We sell parts to hobby builders who fly small first-person-view drones outdoors and mend them at home. They ask for a bare 4-inch Y6 tricopter frame: three arms, each with one motor above and one below on the same axis.

1. We expect to sell 300 kits a year.
2. The bare frame fits within 250 x 250 x 70 mm and weighs at most 75 g.
3. It takes six motors, each with four M2 holes on a 9 or 12 mm circle. A motor with its propeller stands up to 25 mm tall and pulls up to 6 N. Propellers are 101.6 mm across and must clear the frame and the ground.
4. It holds two circuit boards with M2 holes on 20 x 20 mm, with at least 20 mm of height for the electronics.
5. It holds a 14 mm wide pilot's camera, fixed by an M2 screw on each side and looking upward for fast forward flight.
6. It also carries an action camera of up to 80 g. This has two 3 mm fingers, 3.2 mm apart and rounded to 7.5 mm radius, on an M5 bolt.
7. A 140 g battery is strapped on. With battery and action camera fitted, the craft stands on its own feet.
8. The finished craft weighs about 350 g. The frame survives a 10 g landing, and a 20 N knock on a motor mount or on the nose.
9. It lives with damp grass, grit and constant vibration. Nothing may work loose.
10. A builder can change an arm or motor mount with a small screwdriver, without glue or filing. Any spare must fit any kit.
11. We aim to pay 40 euros a kit, with any tooling spread over the first year.

The maker should be a general small-batch firm with machining, sheet metal, printing, moulding and finishing, in house or through regular suppliers, and ordinary trade sources for stock and fasteners.

## Design

**What the flying loads ask**

1. **Load cases.** Each arm carries two motors, so full thrust is 2 x 6 = 12 N upward at its end. A 10 g landing of a 3.5 N craft is 35 N through the body, and 8 N from the action camera. The 20 N knock is the hard case for an arm, because it can come from the side.

**Where the rotors and the body go**

2. **Rotor triangle.** The three axes stand 195 mm apart in an equilateral triangle. With the centre of mass at its middle, all six motors share the weight equally. The bare frame is then about 225 mm wide.
   - At 160 mm the front arms would be 19 mm shorter. The lower propellers turn at about the height of the bottom plate and would cut into it.
   - At 220 mm the frame would just fill the 250 mm width, with longer and heavier arms.
   - At 195 mm the propeller tips stay about 15 mm clear of the body plates.

3. **Arms on edge.** Each arm is a 4 mm sheet standing upright. Its slimmest beam section is 5.5 mm deep, with a second moment of 4 x 5.5³/12 = 55 mm⁴. The same section laid flat has 5.5 x 4³/12 = 29 mm⁴. The upright arm also shows the propellers only a 4 mm edge, and the leg can be cut in one piece with it. The price is weakness against a side knock.

4. **Leg.** The lower motor seat is 41 mm above the ground, which leaves 16 mm under a 25 mm motor and propeller. The leg is hollowed so that it stays at least 8 mm outside the propeller circle at that height.

5. **Body.** Two 2 mm plates stand 25 mm apart on twelve standoffs. The boards lie between them, and the battery is strapped on top towards the tail. A closed moulded shell would protect the boards better, but it needs a mould. At an assumed 6,000 euros over 300 kits, that is 20 euros a kit, half the price aim.

**Holding an arm without a screw in it**

6. **Tabs.** A screw into the edge of a 4 mm laminate would split its plies. Each arm instead has two tabs in slots of each plate, and the plates trap it. Thrust turns into a couple at the shoulders: 12 N x 68 mm / 14 mm is about 58 N down on the bottom plate, and 70 N up on the top plate. Two standoffs, 10 mm apart, flank each outer tab and tie the plates together there.

7. **Fit.** Slots are 4.15 mm wide. With sheet at ±0.1 mm and slots at ±0.05 mm, the clearance is 0 to 0.3 mm, so a spare should go in without filing. The arm's shoulders are 25.1 mm apart against 25 mm standoffs. With both held to +0/-0.05 mm, the plates always nip the arm by 0.05 to 0.15 mm. If a knock overcomes that nip, up to 0.3 mm of play over 18 mm of tabs lets the rotor shift about 1.3 mm.

**Two motors back to back**

8. **Pod.** One 27 x 16.4 x 2 mm plate lies above the arm and one below, tied by four 6 mm standoffs. Motor screw heads and shaft ends meet in the gap. The arm is therefore waisted by 2.1 mm on each side, which leaves a neck 1.8 mm deep (6 - 2 x 2.1). Estimated stress there is 32 MPa at full thrust, still to be tested.

**Sheet: what can be built and what can be flown**

9. **Material.** At these thicknesses the flat pieces take about 29 cm³. In aluminium 7075 that is 81 g, over the limit before any hardware. Carbon fibre epoxy is about six times as stiff as phenolic laminate, but dearer. The parts list is issued in phenolic laminate, which proves fit and assembly cheaply. It is not a flight grade. Kits for flying need the same outlines in carbon fibre epoxy, with fibres along the arm's beam. The parts list must change to that sheet before kits are sold.

10. **Process.** All flat pieces are routed. A laser would char the resin, and press tools don't pay at 300 kits. Inside corners of at least 0.55 mm let a 1 mm cutter finish them. Drilled 1 mm reliefs let the square tabs and shoulders seat. One arm drawing serves all three places, which also helps the price.

**Two cameras in one nose**

11. **Nose.** It is printed in PA12 from powder, which needs no mould and no supports for the hollow shape. Printed TPU would damp the cameras better, but its sleeves would grip the posts less firmly. Sleeves drilled to 3.4 mm press on to the two 3.5 mm front standoffs. The lens opening is tilted 35 degrees upward, because the craft flies nose-down. Three lugs above take the action camera.

**Bought parts and wiring**

12. There are 12 standoffs M2 x 25 and 12 of M2 x 6, in knurled black-anodised aluminium. The 24 screws M2 x 6 and 24 of M2 x 4.5 are stainless, with a locking patch against vibration. In a 6 mm standoff the two screw tips stay 1 mm apart.

13. The kit has no wiring or boards. The builder ties the motor wires along the arms, leads them into the open bay, and stands the boards on insulating grommets, because carbon sheet conducts.

**Making**

- Rout the plates and motor plates from 2 mm sheet and the arms from 4 mm.
- Drill the reliefs, cut the openings before the outline, and break the edges on one face.
- Print the nose, dye it black, and drill the sleeves in line.

**Assembly and repair**

1. Screw the twelve long standoffs to the bottom plate.
2. Lower the three arms into their slots, legs down.
3. Press the nose over the front standoffs.
4. Fit the top plate and its twelve screws.
5. Fix the motors to their plates. Screw four short standoffs to each lower plate and raise it on to the arm.
6. Close each pod with its upper plate and four screws.

Twelve top screws free an arm, and four open a pod. Motor screws can only be reached with the pod open.

**Check against the brief**

| Need | Verdict |
|---|---|
| 300 a year | Met: routing and printing need no hard tooling |
| 250 x 250 x 70 mm | Met: about 225 x 220 x 61 mm |
| 75 g | Met in phenolic: 67.9 g specified. Not shown for flight: carbon sheet adds about 5 g, so about 73 g, and sheet 0.1 mm over thickness about 2 g more. Weigh a carbon kit, and enlarge the plates' windows if it is over |
| Motors and propellers | Met: both bolt circles fit; at least 8 mm at the leg, 16 mm to the ground |
| Boards, 20 mm height | Met: two 20 x 20 mm patterns, 25 mm bay |
| Pilot's camera | Met: 14.4 mm between bosses, opening tilted 35 degrees |
| Action camera mount | Met: 3.2 mm gaps, 5.2 mm bore, 7.8 mm finger radius |
| Standing | Met: the camera tips with 0.8 N x 19 mm = 15 N mm about the front feet; the battery, centred over the tail board, holds with 1.4 N x 53 mm = 74 N mm. Without the battery, the camera all but tips the empty frame |
| 6 N per motor | To be tested, first at the pod neck |
| 10 g landing | To be tested, with 35 N on the body and 8 N on the action camera's lugs |
| 20 N on the nose | To be tested; estimated at 17 MPa |
| 20 N on a motor mount | Missed in phenolic: an estimated 150 MPa at an arm's root relief is its whole strength, and the pod moves about 9 mm. Carbon sheet must be tested before any kit is flown |
| Damp, grit, vibration | To be tested; the screws have locking patches |
| Repair | Met for tools: screws only, no glue. Fitting without filing depends on the next row |
| Any spare fits any kit | To be tested: the thickest sheet in the tightest slot has no clearance left, nor has the longest tab. If pieces at these limits bind, the slots must be enlarged |
| 40 euros | Not costed; served by the single arm drawing, routed sheet and printed nose. Quotes are still needed, with the flat pieces in carbon sheet |

design.py (build123d, millimetres) builds the pieces and their assembly, and ends with product, the parts list, where each made piece names the folder of its shop programs. Its other words: bodies: what moves as one, the first standing still; joins: how the copies of a body hold; order: each copy with the way it comes from, and how far; carries: the load of its use; yearly: how many are made in a year; spec: the ratings, loads, sizes and flows of such a product.

FILE: design.py
"""Y6 R4: a 4-inch coaxial tricopter frame kit. x is to the right, y forward, z up."""
import math

from build123d import *


SHEET = "carbon fibre epoxy sheet, 0/90 plies, 3K plain weave faces"
LAMINATE = "phenolic laminate"
NYLON = "PA12"

# Layout: the three rotor axes stand on an equilateral triangle
WHEELBASE = 195
FRONT_Y = 29.5
TAIL_Y = FRONT_Y - WHEELBASE * math.cos(math.radians(30))
SWEEP = 20
PLATE_T = 2
ARM_T = 4
LEG_H = 18
BAY_H = 25
POD_H = 6
POD_Z = 46
FLOOR_Z = LEG_H + PLATE_T
ROOF_Z = FLOOR_Z + BAY_H
DECK_Z = ROOF_Z + PLATE_T

# Fits
M2 = 2
M2_PITCH = 0.4
M2_CLEAR = 2.2
TAB_PLAY = 0.1  # along the arm
FLANK_PLAY = 0.15  # across the arm: any arm, a spare too, goes into any plate without filing
SHEET_TOL = 0.1  # the sheet is bought to this much over or under its thickness
CUT_TOL = 0.05  # tabs and slots are cut to this much over or under their size
TAB_LEAD = 0.3
NIP = 0.05  # shoulders and sleeves stand proud of the standoffs at each end, so that the plates clamp them
HEIGHT_TOL = 0.05  # standoffs and shoulder heights are held to +0 and this much under, which leaves 0.05 to 0.15 of nip in all
RELIEF_D = 1
SLOT_RELIEF_IN = (0.4, 0.1)  # a slot's reliefs go into its flanks, and spare the strip at its end
ROOT_RELIEF_OUT = 0.3  # on the corner's diagonal, so that tab and rail keep their section
UNDERCUT_R = 0.55  # the pod's reliefs go into the tabs, and leave the lands whole
PLATE_CORNER_R = 0.6
ARM_CORNER_R = 0.8
WINDOW_CORNER_R = 1

# Arm root. Places on an arm are (outward from the rotor axis, height or across).
ROOT_U = -72
ROOT_POST_V = 5
UPPER_NOTCH_U = -67.5
LOWER_NOTCH_U = -68.6
INNER_TAB = (-88, -83)
UPPER_TAB = (ROOT_U - 2, ROOT_U + 2)
LOWER_TAB = tuple(u + LOWER_NOTCH_U - UPPER_NOTCH_U for u in UPPER_TAB)  # as far from its notch as the upper tab
LOWER_RAIL_Z = FLOOR_Z + 2.5
UPPER_RAIL_Z = ROOF_Z - 3.3
WEB_U = (-81, -78.3)
WEB_R = 2.5

# Arm beam, horn and leg: (u, z, corner radius)
BEAM_TOP = 49
BEAM_FLARE = (-15.5, BEAM_TOP, 8)
HORN = [(-52.5, BEAM_TOP, 8), (-58.5, 51.3, 10), (-64, 55.3, 0.8), (-65.5, DECK_Z, 1)]
LEG = [(LOWER_NOTCH_U, 14.5, 5), (-63.2, 2.2, 1), (-64.2, 0, 0.3), (-40, 0, 0.5), (-38.3, 1.6, 0.5), (-38.3, 2.7, 0.3),
       (-50, 2.7, 7), (-61, 18.5, 9), (-57.3, 32.3, 3), (-46, 38.7, 20), (-16.5, 43.8, 8)]
ARM_WINDOWS = [
    [(-65.7, 42.4), (-56, 42.4), (-52.8, 46.2), (-62.6, 50.8)],
    [(-55.5, 39.1, ARM_CORNER_R), (-54, 37.6, ARM_CORNER_R), (-45, 42.9, 6), (-38, 43.8, ARM_CORNER_R), (-38, 45.6, ARM_CORNER_R), (-47.3, 45.6, 2)],
    [(-69.7, 32.9), (-64.4, 28.5), (-62.3, 33, 4), (-58.5, 34.8), (-58.5, 39.8), (-64.8, 39.8, 1.5)],
    [(WEB_U[1], 32.6), (-72.2, 32.6), (-68, UPPER_RAIL_Z, 1.3), (WEB_U[1], UPPER_RAIL_Z)],
    [(WEB_U[1], LOWER_RAIL_Z), (-65.8, LOWER_RAIL_Z, ARM_CORNER_R), (-65.8, 24.2), (-72, 30), (WEB_U[1], 30)],
    [(-66.1, 13.7, ARM_CORNER_R), (-60.8, 2.8), (-55.5, 2.8, ARM_CORNER_R), (-64.5, 14.8, ARM_CORNER_R)],
]

# Motor pod
POD_TAB = (5.6, 9.6)
POD_NOTCH_U = 11.1
SWELL_LEAN = 0.6  # the swell's wall leans back at its foot, so that the cutter's radius stays clear of the plate
POD_POST = (11.3, 6)
POD_EAR_R = 2.2
POD_HALF = (POD_POST[0] + POD_EAR_R, POD_POST[1] + POD_EAR_R)
POD_QUARTER = [(POD_NOTCH_U, 2.9, 1.2), (POD_HALF[0], 4.6, POD_EAR_R), (*POD_HALF, POD_EAR_R), (10.6, POD_HALF[1], POD_EAR_R), (7.8, 6.8, 5), (4.2, 7.8, 4)]
POD_WAIST = (0, 6.3, 6)
ARM_TIP_U = 13
ARM_TIP_BEVEL = 1.2
WAIST_U = 5  # a shoulder is left between the waist and each tab
WAIST_DEPTH = 2.1  # clears the motor's shaft end and its M2 screws, ISO 4762 or ISO 7045, on both bolt circles
SHAFT_HOLE_D = 4.8
MOTOR_PCDS = (9, 12)  # 4 x M2 on both bolt circles of 14xx and 15xx motors

# Body plates: right half, (x, y, corner radius)
NOSE_POST = (10.2, 26.8)
INNER_POST = (21, -3.6)
TAIL_POST = (8.1, -56.1)
TOP_BROW = [(12.3, 30, 2.5), (13.5, 26.8, 3)]
BOTTOM_NECK_Y = 27.4
NOTCH_HALF = 2.6
UPPER_EAR = [(-66.4, 4, 1), (-69.6, 8.5, 2.5)]  # the ears beside the notches are placed on their arms
LOWER_EAR = [(-67.4, 4, 1), (-69.8, 8.5, 2.5)]
TAIL_EAR = [(-66.4, 4.2, 1.5), (-68, 7.7, 2.5)]
CHEEK = [(17, 23.4, 4), (18.2, 14, 7), (26.5, 13.3, 4)]
FLANK = [(24.5, -4.8, 16), (14.1, -16.6, 3), (14.1, -19.8, 3), (13.3, -21.6, 2), (14.3, -24.6, 4), (14.3, -28, 2), (12.7, -29.7, 2),
         (12.7, -41.4, 3), (14.3, -43.6, 3), (14.3, -47.3, 2.5), (10, -50.1, 1.5), (11.2, -56.5, 6), (8.4, -61.8, 1.5), (10.1, -65.3, 4)]
HEX_R = 2.8
HEX_PITCH = 7.1
PIN_HOLE_D = 2
TOP_PIN_Y = 15.4
TOP_ARROW = [(0, 20), (6.6, 24.8)]
TOP_WINDOWS = [
    [(4.7, 17.4), (5.5, 10.3), (9.7, 9.4), (10.4, 12.1), (15.1, 13), (15.1, 15.5), (7, 19.2)],
    [(3.5, -11.3), (6.3, -17), (8.4, -17), (11.7, -10.5), (10.5, -9), (7.5, -10.5, 2), (4.8, -9.6)],
]
CHEVRON_Y = -20.8
CHEVRON_PITCH = 8.2
CHEVRON_COUNT = 3
CHEVRON_HALF = 7
CHEVRON_BAND = 3.6
CHEVRON_ANGLE = 30
BOARD_PITCH = 20  # 20 x 20 M2 pattern of flight controllers and video transmitters
STACK_Y = 2
VIDEO_Y = -35.6
BOTTOM_PIN_Y = 17.5
BOTTOM_ARROW = [(0, 20.3), (4.6, 27)]
BOTTOM_WINDOWS = [
    [(3.2, 20), (4.8, 14.8), (7, 14.8), (10, 19.8), (5.5, 21.8)],
    [(3.3, -12.5), (3.6, -18), (6, -18.6), (9.8, -16.5), (6.2, -11.5)],
    [(2.7, -25.3), (3.4, -34), (7.2, -35.6), (8.6, -32.7), (5.7, -25.3)],
]
TAIL_HEX_Y = -42.7
TAIL_HEX_R = 6.1
CHIN_Y = 47.5
CHIN_WINDOW_REAR = (30.3, 2)

# Camera nose: side view, (forward of the front standoffs, above the bottom plate)
NOSE_HALF = 13
PANEL_HALF = 11
ROOM_HALF = 9.2
LENS_HALF = 8.7
SLEEVE_D = 3.4  # drilled; the standoffs' knurl bites 0.1 into it
SLEEVE_LEAD = 0.3
SLEEVE_H = BAY_H + 2 * NIP
SLEEVE_HALF = NOSE_HALF - NOSE_POST[0]
SLEEVE_Z = (6.5, 20)
CHIN_REACH = CHIN_Y - NOSE_POST[1]
FACE_TILT = 45
FACE_CENTRE = (30.9, 14.8)
FACE_LENGTH = 17.3
FACE_WALL = 2.4
EAVES_Y = 12.5
ROOF_RISE = 2
CEILING_Z = 23.5
VAULT_RISE = 1.6
RIM_TILT = 35
RIM_CENTRE = (29.5, 22)
RIM_LENGTH = 32
RIM_WALL = 2
RIM_DEPTH = 10
EDGE_R = 0.7
PANEL_SILL = [(3.7, SLEEVE_Z[0]), (7.7, 3, 3), (26, 3, 15), (35, 5.7, 0)]
PANEL_TOP = [(17.2, 23.5, 1), (11.2, SLEEVE_Z[1], 4)]
SILL_RISE = 1
REAR_WINDOW = [(4.2, SLEEVE_Z[0], 2), (10.7, 13, 3), (10.7, SLEEVE_Z[1], 1)]
CHIN_WINDOW = [(20, 7.6, 1.5), (24.3, 3.2, 2), (33.5, 5.8, 0.5), (26, 12.6, 0.6)]
LEDGE_BASE = [(30.5, 0.5), (34.3, 5)]
LEDGE_Z = 4.4
LEDGE_LIP = [(2, 30.5), (5, 26.4), (8, 25.6)]  # (across, forward)
CAMERA_W = 14  # nano FPV camera, held by two M2 screws
CAMERA_PLAY = 0.4
CAMERA_AT = (21.2, 16)
CAMERA_BOSS_D = (9, 5)
CAMERA_HEAD_D = 4.5
CAMERA_HEAD_DEPTH = 1.2
LUG_AT = (10.1, 34.7)
LUG_R = 6.4
LUG_HALF = 9.4
LUG_LEAN = 22
LUG_T = 3  # action camera mount: 3 mm fingers, 3.2 mm gaps, M5 bolt
LUG_GAP = 3.2
LUG_HOLE_D = 5.2
LUG_RIM = 1.1
LUG_RECESS = 1.9
LUG_RECESS_R = 2
LUG_EDGE_R = 0.4
LUG_BLEND_R = 1.8
LUG_ROOT_Z = 29
FINGER_R = 7.8  # clears the R7.5 fingers of an action camera
FINGER_FLOOR = 1.6

# Hardware
STANDOFF_D = 3.5
STANDOFF_THREAD = 6
KNURL_TEETH = 12
KNURL_DEPTH = 0.12
KNURL_LENGTH = 2.5
HEAD_D = 3.5
HEAD_H = 1.3
HEAD_R = 0.7
CROSS = (2.2, 0.5, 1.1)  # No. 1 cross recess: span, width, depth
BODY_SCREW_L = 6
POD_SCREW_L = 4.5  # the two tips in a standoff stay 1 apart

RIGHT_ARM = Pos(WHEELBASE / 2, FRONT_Y) * Rot(0, 0, SWEEP)
LEFT_ARM = Pos(-WHEELBASE / 2, FRONT_Y) * Rot(0, 0, 180 - SWEEP)
TAIL_ARM = Pos(0, TAIL_Y) * Rot(0, 0, -90)
ARMS = [RIGHT_ARM, LEFT_ARM, TAIL_ARM]
SIDES = (1, -1)


def on_arm(arm, u, v, *radius):
    """A place beside an arm, in the plan of the body."""
    at = (arm * Pos(u, v)).position
    return (at.X, at.Y, *radius)


def mirrored(corners):
    return [(-x, *rest) for x, *rest in reversed(corners)]


def outline(corners, radius=0):
    """A face through (x, y) or (x, y, corner radius)."""
    with BuildSketch(mode=Mode.PRIVATE) as sketch:
        with BuildLine():
            FilletPolyline([c[:2] for c in corners], radius=[c[2] if len(c) > 2 else radius for c in corners], close=True)
        make_face()
    face = sketch.face()
    return face if face.normal_at().Z > 0 else -face


def tab_slot(length):
    """The slot for a tab, with a drilled relief in each corner."""
    size = (length + TAB_PLAY, ARM_T + FLANK_PLAY)
    with BuildSketch(mode=Mode.PRIVATE) as sketch:
        Rectangle(*size)
        with GridLocations(size[0] - 2 * SLOT_RELIEF_IN[0], size[1] - 2 * SLOT_RELIEF_IN[1], 2, 2):
            Circle(RELIEF_D / 2)
    return sketch.sketch


BODY_POSTS = [*[(side * x, y) for x, y in (NOSE_POST, INNER_POST, TAIL_POST) for side in SIDES],
              *[on_arm(arm, ROOT_U, side * ROOT_POST_V) for arm in ARMS for side in SIDES]]
POD_CORNERS = [(end * POD_POST[0], side * POD_POST[1]) for end in SIDES for side in SIDES]
POD_POSTS = [on_arm(arm, u, v) for arm in ARMS for u, v in POD_CORNERS]


def body_edge(notch_u, side_ear):
    """The right edge of a body plate, from the cheek to the tail."""
    notch = (notch_u, NOTCH_HALF, ARM_CORNER_R)
    ear, tail_ear = [notch, *side_ear], [notch, *TAIL_EAR]
    return [*CHEEK,
            *[on_arm(RIGHT_ARM, u, v, r) for u, v, r in reversed(ear)],
            *[on_arm(RIGHT_ARM, u, -v, r) for u, v, r in ear],
            *FLANK,
            *[on_arm(TAIL_ARM, u, v, r) for u, v, r in reversed(tail_ear)]]


def body_openings(outer_tab, windows, arrow, comb_y, pin_y):
    """What both body plates have: tab slots, screw holes, honeycomb, windows, arrow and pin hole."""
    slots = [arm * Pos((a + b) / 2, 0) * tab_slot(b - a) for arm in ARMS for a, b in (INNER_TAB, outer_tab)]
    cut_outs = [outline(w, PLATE_CORNER_R) for w in (*windows, *map(mirrored, windows), arrow + mirrored(arrow[1:]))]
    with BuildSketch(mode=Mode.PRIVATE) as cell:
        RegularPolygon(HEX_R, 6)
        fillet(cell.vertices(), PLATE_CORNER_R)
    with BuildSketch(mode=Mode.PRIVATE) as sketch:
        add(slots)
        add(cut_outs)
        with Locations(*BODY_POSTS):
            Circle(M2_CLEAR / 2)
        with Locations((0, comb_y)):
            add(cell.sketch)
            with PolarLocations(HEX_PITCH, 6, 30, rotate=False):
                add(cell.sketch)
        with Locations((0, pin_y)):
            Circle(PIN_HOLE_D / 2)
    return sketch.sketch


def make_top_plate():
    half = [*TOP_BROW, *body_edge(UPPER_NOTCH_U - TAB_PLAY, UPPER_EAR)]
    drop = CHEVRON_HALF * math.tan(math.radians(CHEVRON_ANGLE))
    wing = [(CHEVRON_HALF, -drop), (CHEVRON_HALF, -drop - CHEVRON_BAND)]
    chevron = outline([(0, 0), *wing, (0, -CHEVRON_BAND), *mirrored(wing)], PLATE_CORNER_R)
    blank = outline(half + mirrored(half))
    openings = body_openings(UPPER_TAB, TOP_WINDOWS, TOP_ARROW, 0, TOP_PIN_Y)
    with BuildPart() as plate:
        with BuildSketch():
            add(blank)
            add(openings, mode=Mode.SUBTRACT)
            with Locations(*[(0, CHEVRON_Y - k * CHEVRON_PITCH) for k in range(CHEVRON_COUNT)]):
                add(chevron, mode=Mode.SUBTRACT)
        extrude(amount=PLATE_T)
    return plate.part


def make_bottom_plate():
    half = [(NOSE_HALF, CHIN_Y, 0), (NOSE_HALF, BOTTOM_NECK_Y, 3), *body_edge(LOWER_NOTCH_U - TAB_PLAY, LOWER_EAR)]
    blank = outline(half + mirrored(half))
    openings = body_openings(LOWER_TAB, BOTTOM_WINDOWS, BOTTOM_ARROW, STACK_Y, BOTTOM_PIN_Y)
    window = [(ROOM_HALF, CHIN_Y, 0), (ROOM_HALF, *CHIN_WINDOW_REAR)]
    chin_window = outline(window + mirrored(window))
    with BuildSketch() as tail_window:
        with Locations((0, TAIL_HEX_Y)):
            RegularPolygon(TAIL_HEX_R, 6, rotation=30)
        fillet(tail_window.vertices(), PLATE_CORNER_R)
    with BuildPart() as plate:
        with BuildSketch():
            add(blank)
            with Locations((0, CHIN_Y)):
                Circle(NOSE_HALF)
                Circle(ROOM_HALF, mode=Mode.SUBTRACT)
            add([chin_window, openings, tail_window.sketch], mode=Mode.SUBTRACT)
            with Locations((0, STACK_Y), (0, VIDEO_Y)):
                with GridLocations(BOARD_PITCH, BOARD_PITCH, 2, 2):
                    Circle(M2_CLEAR / 2, mode=Mode.SUBTRACT)
        extrude(amount=PLATE_T)
    return plate.part


def make_motor_plate():
    half = [*POD_QUARTER, POD_WAIST, *mirrored(POD_QUARTER)]
    blank = outline(half + [(-x, -y, r) for x, y, r in half])
    slot = tab_slot(POD_TAB[1] - POD_TAB[0])
    with BuildSketch() as twin_hole:
        with Locations(*[(pcd / 2, 0) for pcd in MOTOR_PCDS]):
            Circle(M2_CLEAR / 2)
        fillet([v for v in twin_hole.vertices() if abs(v.Y) > M2_CLEAR / 4], PLATE_CORNER_R)
    with BuildPart() as plate:
        with BuildSketch():
            add(blank)
            Circle(SHAFT_HOLE_D / 2, mode=Mode.SUBTRACT)
            with PolarLocations(0, 4, 45):
                add(twin_hole.sketch, mode=Mode.SUBTRACT)
            with Locations(*POD_CORNERS):
                Circle(M2_CLEAR / 2, mode=Mode.SUBTRACT)
            with GridLocations(sum(POD_TAB), 0, 2, 1):
                add(slot, mode=Mode.SUBTRACT)
        extrude(amount=PLATE_T)
    return plate.part


def tab(start, end, shoulder, tip):
    """A tab's four corners, with a lead-in at its tip."""
    return [(start, shoulder, 0), (start, tip, TAB_LEAD), (end, tip, TAB_LEAD), (end, shoulder, 0)]


def pod_edge(side):
    """The upper (1) or lower (-1) edge of the arm under a motor plate, from the beam to the tip.
    The inner shoulders take the nip, far from the screws, where the plate can spring; the lands under its end strips are level with the standoffs."""
    land, shoulder, flush, waist = (POD_Z + side * (POD_H / 2 + rise) for rise in (0, NIP, PLATE_T, -WAIST_DEPTH))
    swell = POD_NOTCH_U + TAB_PLAY
    half = [(WAIST_U, waist, PLATE_CORNER_R), (WAIST_U, shoulder, 0), *tab(*POD_TAB, shoulder, flush)[:3],
            (POD_TAB[1], land, 0), (swell + SWELL_LEAN, land, UNDERCUT_R), (swell, flush, TAB_LEAD)]
    return [*mirrored(half), *half, (ARM_TIP_U - ARM_TIP_BEVEL, flush, TAB_LEAD), (ARM_TIP_U, land, ARM_CORNER_R)]


def arm_corners():
    """The arm's outline, counterclockwise from the back of the leg."""
    low, high = FLOOR_Z - NIP, ROOF_Z + NIP
    top = [(UPPER_NOTCH_U, DECK_Z, TAB_LEAD), (UPPER_NOTCH_U, high, 0), *tab(*UPPER_TAB[::-1], high, DECK_Z), *tab(*INNER_TAB[::-1], high, DECK_Z)[:3]]
    back = [(INNER_TAB[0], UPPER_RAIL_Z, ARM_CORNER_R), (WEB_U[0], UPPER_RAIL_Z, WEB_R),
            (WEB_U[0], LOWER_RAIL_Z, WEB_R), (INNER_TAB[0], LOWER_RAIL_Z, ARM_CORNER_R)]
    bottom = [*tab(*INNER_TAB, low, LEG_H)[1:], *tab(*LOWER_TAB, low, LEG_H), (LOWER_NOTCH_U, low, 0)]
    return [*LEG, *pod_edge(-1), *reversed(pod_edge(1)), BEAM_FLARE, *HORN, *top, *back, *bottom]


def arm_reliefs():
    """The centres of the reliefs that let the plates lie flat on the shoulders: drilled ones at the root, undercuts in the pod."""
    corners, drilled, undercuts = arm_corners(), [], []
    for before, (u, z, radius), after in zip(corners[-1:] + corners[:-1], corners, corners[1:] + corners[:1]):
        if radius or abs(u) == WAIST_U:
            continue
        along, up = math.copysign(1, before[0] + after[0] - 2 * u), math.copysign(1, before[1] + after[1] - 2 * z)
        if abs(u) < ARM_TIP_U:
            undercuts.append((u, z + up * UNDERCUT_R))
        else:
            drilled.append((u + along * ROOT_RELIEF_OUT, z + up * ROOT_RELIEF_OUT))
    return drilled, undercuts


def make_arm():
    blank = outline(arm_corners())
    windows = [outline(w, WINDOW_CORNER_R) for w in ARM_WINDOWS]
    drilled, undercuts = arm_reliefs()
    with BuildPart() as arm:
        with BuildSketch():
            add(blank)
            add(windows, mode=Mode.SUBTRACT)
            with Locations(*drilled):
                Circle(RELIEF_D / 2, mode=Mode.SUBTRACT)
            with Locations(*undercuts):
                Circle(UNDERCUT_R, mode=Mode.SUBTRACT)
        extrude(amount=ARM_T)
    return arm.part


def tilted(centre, tilt):
    """A plane that faces forward and up; its y runs up the slope."""
    return Plane((0, *centre), x_dir=(-1, 0, 0), z_dir=(0, math.cos(math.radians(tilt)), math.sin(math.radians(tilt))))


def chin(radius, face):
    """The rounded chin, from the bottom plate's nose up to the lower end of the sloping face."""
    with BuildSketch(mode=Mode.PRIVATE) as half_disc:
        Circle(radius)
        Rectangle(2 * radius, radius, align=(Align.CENTER, Align.MIN), mode=Mode.SUBTRACT)
    return Solid.make_loft([plane * half_disc.wire() for plane in (tilted((CHIN_REACH, 0), 90), face)], ruled=True)


def lug_profile(radius, foot_z, foot_r=0):
    """A lug from the side: upright at the back, round on top, leaning at the front."""
    lean = math.radians(LUG_LEAN)
    shoulder = (LUG_AT[0] + radius * math.cos(lean), LUG_AT[1] + radius * math.sin(lean))
    toe, heel = (shoulder[0] + (shoulder[1] - foot_z) * math.tan(lean), foot_z), (LUG_AT[0] - radius, foot_z)
    with BuildSketch(mode=Mode.PRIVATE) as sketch:
        with BuildLine():
            FilletPolyline((heel[0], LUG_AT[1]), heel, toe, shoulder, radius=[foot_r] * 2)
            CenterArc(LUG_AT, radius, LUG_LEAN, 180 - LUG_LEAN)
        make_face()
    return sketch.sketch


def lug_gaps(width):
    """The two gaps between the lugs."""
    with BuildPart(mode=Mode.PRIVATE) as gaps:
        with Locations((0, LUG_AT[0], LUG_ROOT_Z)), GridLocations(LUG_T + LUG_GAP, 0, 2, 1):
            Box(width, 4 * LUG_R, 2 * LUG_R + 1, align=(Align.CENTER, Align.CENTER, Align.MIN))
    return gaps.part


def lugs(rim_body):
    """The three lugs on their common root: their fronts blend into the rim, and their edges are rounded."""
    profile = lug_profile(LUG_R, BAY_H)
    with BuildPart() as blend:
        with BuildSketch(Plane.YZ):
            add(profile)
        extrude(amount=LUG_HALF - LUG_EDGE_R, both=True)
        add(rim_body)
        fillet(blend.edges().filter_by(GeomType.ELLIPSE).sort_by(Axis.Z)[-1], LUG_BLEND_R)
        add(lug_gaps(LUG_GAP + 2 * LUG_EDGE_R), mode=Mode.SUBTRACT)
    with BuildPart() as block:
        with BuildSketch(Plane.YZ):
            add(profile)
        extrude(amount=LUG_HALF, both=True)
        add(lug_gaps(LUG_GAP), mode=Mode.SUBTRACT)
        fillet([e for e in block.edges().filter_by(Plane.YZ) if e.center().Z > LUG_ROOT_Z + LUG_EDGE_R], LUG_EDGE_R)
        add([blend.part, rim_body])
    return block.part


def make_nose():
    face, rim = tilted(FACE_CENTRE, FACE_TILT), tilted(RIM_CENTRE, RIM_TILT)
    inner_face = face.offset(-FACE_WALL)
    brow = tuple(face.from_local_coords((0, FACE_LENGTH)))[1:]
    inner_centre = tuple(inner_face.origin)[1:]
    inner_brow = (inner_centre[0] - (CEILING_Z - inner_centre[1]) * math.tan(math.radians(FACE_TILT)), CEILING_Z)
    lug_rear, rear = LUG_AT[0] - LUG_R, -SLEEVE_HALF
    side = outline([(0, 0), (CHIN_REACH, 0), FACE_CENTRE, brow, (EAVES_Y, BAY_H, 8), (0, BAY_H)])
    room = outline([(rear, 0), (CHIN_REACH, 0), inner_centre, inner_brow, (lug_rear, CEILING_Z), (lug_rear, BAY_H), (rear, BAY_H)])
    panels = [outline([(rear, SLEEVE_Z[0]), PANEL_SILL[0], *[(y, z + rise, r) for y, z, r in PANEL_SILL[1:]], *PANEL_TOP, (rear, SLEEVE_Z[1])])
              for rise in (SILL_RISE, 0)]
    windows = [outline([(rear, SLEEVE_Z[0]), *REAR_WINDOW, (rear, SLEEVE_Z[1])]), outline(CHIN_WINDOW)]
    outer_chin, inner_chin = chin(NOSE_HALF, face), chin(ROOM_HALF, inner_face)
    with BuildPart() as rim_body:
        with BuildSketch(rim):
            SlotOverall(RIM_LENGTH, 2 * (LENS_HALF + RIM_WALL), rotation=90)
        extrude(amount=-RIM_DEPTH)
    lug_block, recess = lugs(rim_body.part), lug_profile(LUG_R - LUG_RIM, BAY_H + ROOF_RISE, LUG_RECESS_R)
    with BuildPart() as finger_room:
        with Locations(Plane.YZ), Locations(LUG_AT):
            Cylinder(FINGER_R, LUG_GAP)
        fillet(finger_room.edges().filter_by(GeomType.CIRCLE), LUG_EDGE_R)
    with BuildPart() as lens_opening:
        with BuildSketch(rim):
            SlotOverall(RIM_LENGTH - 2 * RIM_WALL, 2 * LENS_HALF, rotation=90)
        extrude(amount=-2 * RIM_DEPTH)
        with Locations(Plane.YZ), Locations(LUG_AT):
            Cylinder(FINGER_R + FINGER_FLOOR, 2 * NOSE_HALF, mode=Mode.SUBTRACT)
    with BuildPart() as nose:
        # Shell and chin, with a rounded edge along the sloping face
        with BuildSketch(Plane.YZ):
            add(side)
        extrude(amount=NOSE_HALF, both=True)
        add(outer_chin)
        fillet(nose.faces().filter_by(face).sort_by_distance(face.origin)[0].edges().sort_by(Axis.Z)[:-1], EDGE_R)
        # Roof, pitched from the eaves up to the lugs
        with BuildSketch(Plane.XZ.offset(-lug_rear)):
            with Locations((0, BAY_H)):
                Trapezoid(2 * NOSE_HALF, ROOF_RISE, math.degrees(math.atan2(ROOF_RISE, NOSE_HALF - LUG_HALF)), align=(Align.CENTER, Align.MIN))
        extrude(amount=lug_rear - brow[0] + EDGE_R)
        # Lugs and raised rim, with a recess in each outer lug
        add(lug_block)
        for way in SIDES:
            with BuildSketch(Plane.YZ.offset(way * (LUG_HALF - LUG_RECESS))):
                add(recess)
            extrude(amount=way * LUG_RECESS, mode=Mode.SUBTRACT)
        # Lens opening, and camera room that is open to the rear and below
        with BuildSketch(Plane.YZ):
            add(room)
        extrude(amount=ROOM_HALF, both=True, mode=Mode.SUBTRACT)
        with BuildSketch(Plane.XZ):
            with Locations((0, CEILING_Z)):
                Trapezoid(2 * ROOM_HALF, VAULT_RISE, 30, align=(Align.CENTER, Align.MIN))
        extrude(amount=-EAVES_Y, mode=Mode.SUBTRACT)
        add([inner_chin, lens_opening.part], mode=Mode.SUBTRACT)
        fillet(nose.faces().filter_by(rim).sort_by_distance(rim.origin)[0].edges(), EDGE_R)
        # Sleeves for the two front standoffs
        with BuildSketch():
            with GridLocations(2 * NOSE_POST[0], 0, 2, 1):
                RectangleRounded(2 * SLEEVE_HALF, 2 * SLEEVE_HALF, 2 * EDGE_R)
        extrude(amount=SLEEVE_H)
        with Locations(*[-Plane.XY.offset(z) for z in (0, SLEEVE_Z[1])]), GridLocations(2 * NOSE_POST[0], 0, 2, 1):
            CounterSinkHole(SLEEVE_D / 2, SLEEVE_D / 2 + SLEEVE_LEAD, SLEEVE_Z[0], 90)
        # Two ledges inside the chin
        for way in SIDES:
            for x, y in LEDGE_LIP:
                with BuildSketch(Plane.YZ.offset(way * x)):
                    Polygon(*LEDGE_BASE, (y, LEDGE_Z), align=None)
            loft(ruled=True)
        # Side windows and the action camera's bolt hole
        with BuildSketch(Plane.YZ):
            add(windows)
            with Locations(LUG_AT):
                Circle(LUG_HOLE_D / 2)
        extrude(amount=NOSE_HALF, both=True, mode=Mode.SUBTRACT)
        # Room for the action camera's fingers, with a radius at the lugs' roots
        with GridLocations(LUG_T + LUG_GAP, 0, 2, 1):
            add(finger_room.part, mode=Mode.SUBTRACT)
        for way in SIDES:
            # Sunk side panel with a sloping sill
            for half, panel in zip((PANEL_HALF, NOSE_HALF), panels):
                with BuildSketch(Plane.YZ.offset(way * half)):
                    add(panel)
            loft(ruled=True, mode=Mode.SUBTRACT)
            # Camera boss with a counterbored screw hole
            with Locations(Plane((way * ROOM_HALF, *CAMERA_AT), z_dir=(-way, 0, 0))):
                Cone(*[d / 2 for d in CAMERA_BOSS_D], ROOM_HALF - (CAMERA_W + CAMERA_PLAY) / 2, align=(Align.CENTER, Align.CENTER, Align.MIN))
            with Locations(Plane((way * PANEL_HALF, *CAMERA_AT), z_dir=(way, 0, 0))):
                CounterBoreHole(M2_CLEAR / 2, CAMERA_HEAD_D / 2, CAMERA_HEAD_DEPTH, PANEL_HALF)
    return nose.part


def make_standoff(length):
    """Round aluminium standoff with a diamond knurl, tapped M2 at both ends."""
    rows = 2 * round(length / KNURL_LENGTH)
    with BuildPart() as standoff:
        for row in range(rows + 1):
            with BuildSketch(Plane.XY.offset(length * row / rows)):
                Polygon(*[Vector(STANDOFF_D / 2 - KNURL_DEPTH * ((k + row) % 2), 0).rotate(Axis.Z, 180 * k / KNURL_TEETH)
                          for k in range(2 * KNURL_TEETH)], align=None)
        loft(ruled=True)
        with Locations(Plane.XY.offset(length), -Plane.XY):
            Hole(M2 / 2, STANDOFF_THREAD)
    return standoff.part


def make_screw(length):
    """M2 screw with the cross recess pan head of JIS B 1111."""
    span, width, depth = CROSS
    with BuildPart() as screw:
        Cylinder(HEAD_D / 2, HEAD_H, align=(Align.CENTER, Align.CENTER, Align.MIN))
        fillet(screw.edges().sort_by(Axis.Z)[-1], HEAD_R)
        Cylinder(M2 / 2, length, align=(Align.CENTER, Align.CENTER, Align.MAX))
        chamfer(screw.edges().sort_by(Axis.Z)[0], M2_PITCH / 2)
        for plane in (Plane.XZ, Plane.YZ):
            with BuildSketch(plane):
                Polygon((-span / 2, HEAD_H), (-width, HEAD_H - depth), (width, HEAD_H - depth), (span / 2, HEAD_H), align=None)
            extrude(amount=width / 2, both=True, mode=Mode.SUBTRACT)
    return screw.part


if __name__ == "__main__":
    arm, motor_plate = make_arm(), make_motor_plate()
    body_standoff, pod_standoff = make_standoff(BAY_H), make_standoff(POD_H)
    body_screw, pod_screw = make_screw(BODY_SCREW_L), make_screw(POD_SCREW_L)
    on_edge, upside_down = Pos(0, ARM_T / 2) * Rot(90, 0, 0), Rot(180, 0, 0)
    pod_floor, pod_roof = POD_Z - POD_H / 2, POD_Z + POD_H / 2
    # The lower motor plates are turned over: both plates of a pod lie on the arm with their unchamfered face
    assembly = Compound(children=[
        Pos(0, 0, LEG_H) * make_bottom_plate(),  # Bottom plate-1
        Pos(0, 0, ROOF_Z) * make_top_plate(),  # Top plate-1
        *[place * on_edge * arm for place in ARMS],  # Arm
        *[place * seat * motor_plate for seat in (Pos(0, 0, pod_floor) * upside_down, Pos(0, 0, pod_roof)) for place in ARMS],  # Motor plate
        Pos(0, NOSE_POST[1], FLOOR_Z - NIP) * make_nose(),  # Camera nose-1
        *[Pos(x, y, FLOOR_Z) * body_standoff for x, y in BODY_POSTS],  # Body standoff
        *[Pos(x, y, pod_floor) * pod_standoff for x, y in POD_POSTS],  # Pod standoff
        *[Pos(x, y, LEG_H) * upside_down * body_screw for x, y in BODY_POSTS],  # Body screw
        *[Pos(x, y, DECK_Z) * body_screw for x, y in BODY_POSTS],  # Body screw
        *[Pos(x, y, pod_floor - PLATE_T) * upside_down * pod_screw for x, y in POD_POSTS],  # Pod screw
        *[Pos(x, y, pod_roof + PLATE_T) * pod_screw for x, y in POD_POSTS],  # Pod screw
    ])


def copies(name, first, last):
    return [f"{name}-{k}" for k in range(first, last + 1)]


def thread(male, start, end):
    return {"male": male, "d": M2, "pitch": M2_PITCH, "from": [0, 0, start], "to": [0, 0, end]}


def pod_steps(k, name):
    """The lower plate with its standoffs goes on from below; the upper plate closes the pod over the arm."""
    first, last = 4 * k - 3, 4 * k
    return [
        {"group": f"{name} pod", "steps": [
            {"put": [f"Motor plate-{k}"]},
            {"put": copies("Pod standoff", first, last), "from": UP, "travel": 10},
            {"put": copies("Pod screw", first, last), "from": DOWN, "travel": 10}]},
        {"put": [f"@{name} pod"], "from": DOWN, "travel": 15},
        {"put": [f"Motor plate-{k + 3}"], "from": UP, "travel": 10},
        {"put": copies("Pod screw", first + 12, last + 12), "from": UP, "travel": 10},
    ]


UP, DOWN = [0, 0, 1], [0, 0, -1]
THRUST_N = 6  # a 1507 motor with a 4-inch propeller on four cells
BATTERY_N = 1.4  # 4S 1100 mAh
ACTION_CAMERA_N = 0.8
CRAFT_N = 3.5  # the finished craft
LANDING_G = 10  # a hard landing
KNOCK_N = 20
CARBON = "#3a3739 plastic"  # matt plain weave
ANODISED = "#26262c paint"  # black anodising

product = {
    "name": "Y6 R4 4-inch coaxial tricopter frame",
    "yearly": 300,
    "pieces": {
        "Bottom plate": {"folder": "bottom_plate", "material": LAMINATE, "finish": CARBON},
        "Top plate": {"folder": "top_plate", "material": LAMINATE, "finish": CARBON},
        "Arm": {"folder": "arm", "material": LAMINATE, "finish": CARBON},
        "Motor plate": {"folder": "motor_plate", "material": LAMINATE, "finish": CARBON},
        "Camera nose": {"folder": "camera_nose", "material": NYLON, "finish": "#1e1e26 plastic"},
        "Body standoff": {"bought": f"knurled aluminium standoff M2 x {BAY_H} +0/-{HEIGHT_TOL}, outside {STANDOFF_D}, black anodised", "material": "aluminium 6061-T6",
                          "finish": ANODISED, "threads": [thread(False, 0, STANDOFF_THREAD), thread(False, BAY_H, BAY_H - STANDOFF_THREAD)]},
        "Pod standoff": {"bought": f"knurled aluminium standoff M2 x {POD_H} +0/-{HEIGHT_TOL}, outside {STANDOFF_D}, black anodised", "material": "aluminium 6061-T6",
                         "finish": ANODISED, "threads": [thread(False, 0, POD_H)]},
        # A patch on the thread locks each screw against the rotors' vibration
        "Body screw": {"bought": f"cross recess pan head screw M2 x {BODY_SCREW_L}, A2, with nylon locking patch", "material": "stainless steel 304",
                       "finish": "stainless steel", "threads": [thread(True, 0, -BODY_SCREW_L)]},
        "Pod screw": {"bought": f"cross recess pan head screw M2 x {POD_SCREW_L}, A2, with nylon locking patch", "material": "stainless steel 304",
                      "finish": "stainless steel", "threads": [thread(True, 0, -POD_SCREW_L)]},
    },
    "bodies": {"frame": ["Bottom plate-1"]},
    "joins": [["Camera nose-1", post, "press"] for post in copies("Body standoff", 1, 2)],
    "order": [
        {"put": ["Bottom plate-1"]},
        {"put": copies("Body standoff", 1, 12), "from": UP, "travel": 10},
        {"put": copies("Body screw", 1, 12), "from": DOWN, "travel": 15},
        {"put": copies("Arm", 1, 3), "from": UP, "travel": 50},
        {"put": ["Camera nose-1"], "from": UP, "travel": 30},
        {"put": ["Top plate-1"], "from": UP, "travel": 20},
        {"put": copies("Body screw", 13, 24), "from": UP, "travel": 20},
        *pod_steps(1, "right"), *pod_steps(2, "left"), *pod_steps(3, "tail"),
    ],
    # The kit is sold bare: motors, propellers, boards, camera and battery are the builder's, so it has no drives and no cables.
    # The battery lies on the top plate and balances the action camera on the nose, which alone all but tips the empty frame.
    "carries": [{"on": ["Top plate-1", "Camera nose-1"], "newtons": BATTERY_N + ACTION_CAMERA_N}],
    "spec": {
        "grams": 67.9,
        "mates": [["Bottom plate-1", f"holes {BOARD_PITCH}"], *[["Motor plate-4", f"PCD {pcd}"] for pcd in MOTOR_PCDS]],
        "loads": [{"on": "Camera nose-1", "newtons": LANDING_G * ACTION_CAMERA_N, "way": DOWN},
                  {"on": "Top plate-1", "newtons": LANDING_G * CRAFT_N, "way": DOWN},
                  {"on": "Camera nose-1", "newtons": KNOCK_N, "way": [0, -1, 0]},
                  {"on": "Motor plate-6", "newtons": KNOCK_N, "way": [1, 0, 0]},
                  *[{"on": plate, "newtons": THRUST_N, "way": UP} for plate in copies("Motor plate", 1, 6)]],
    },
}
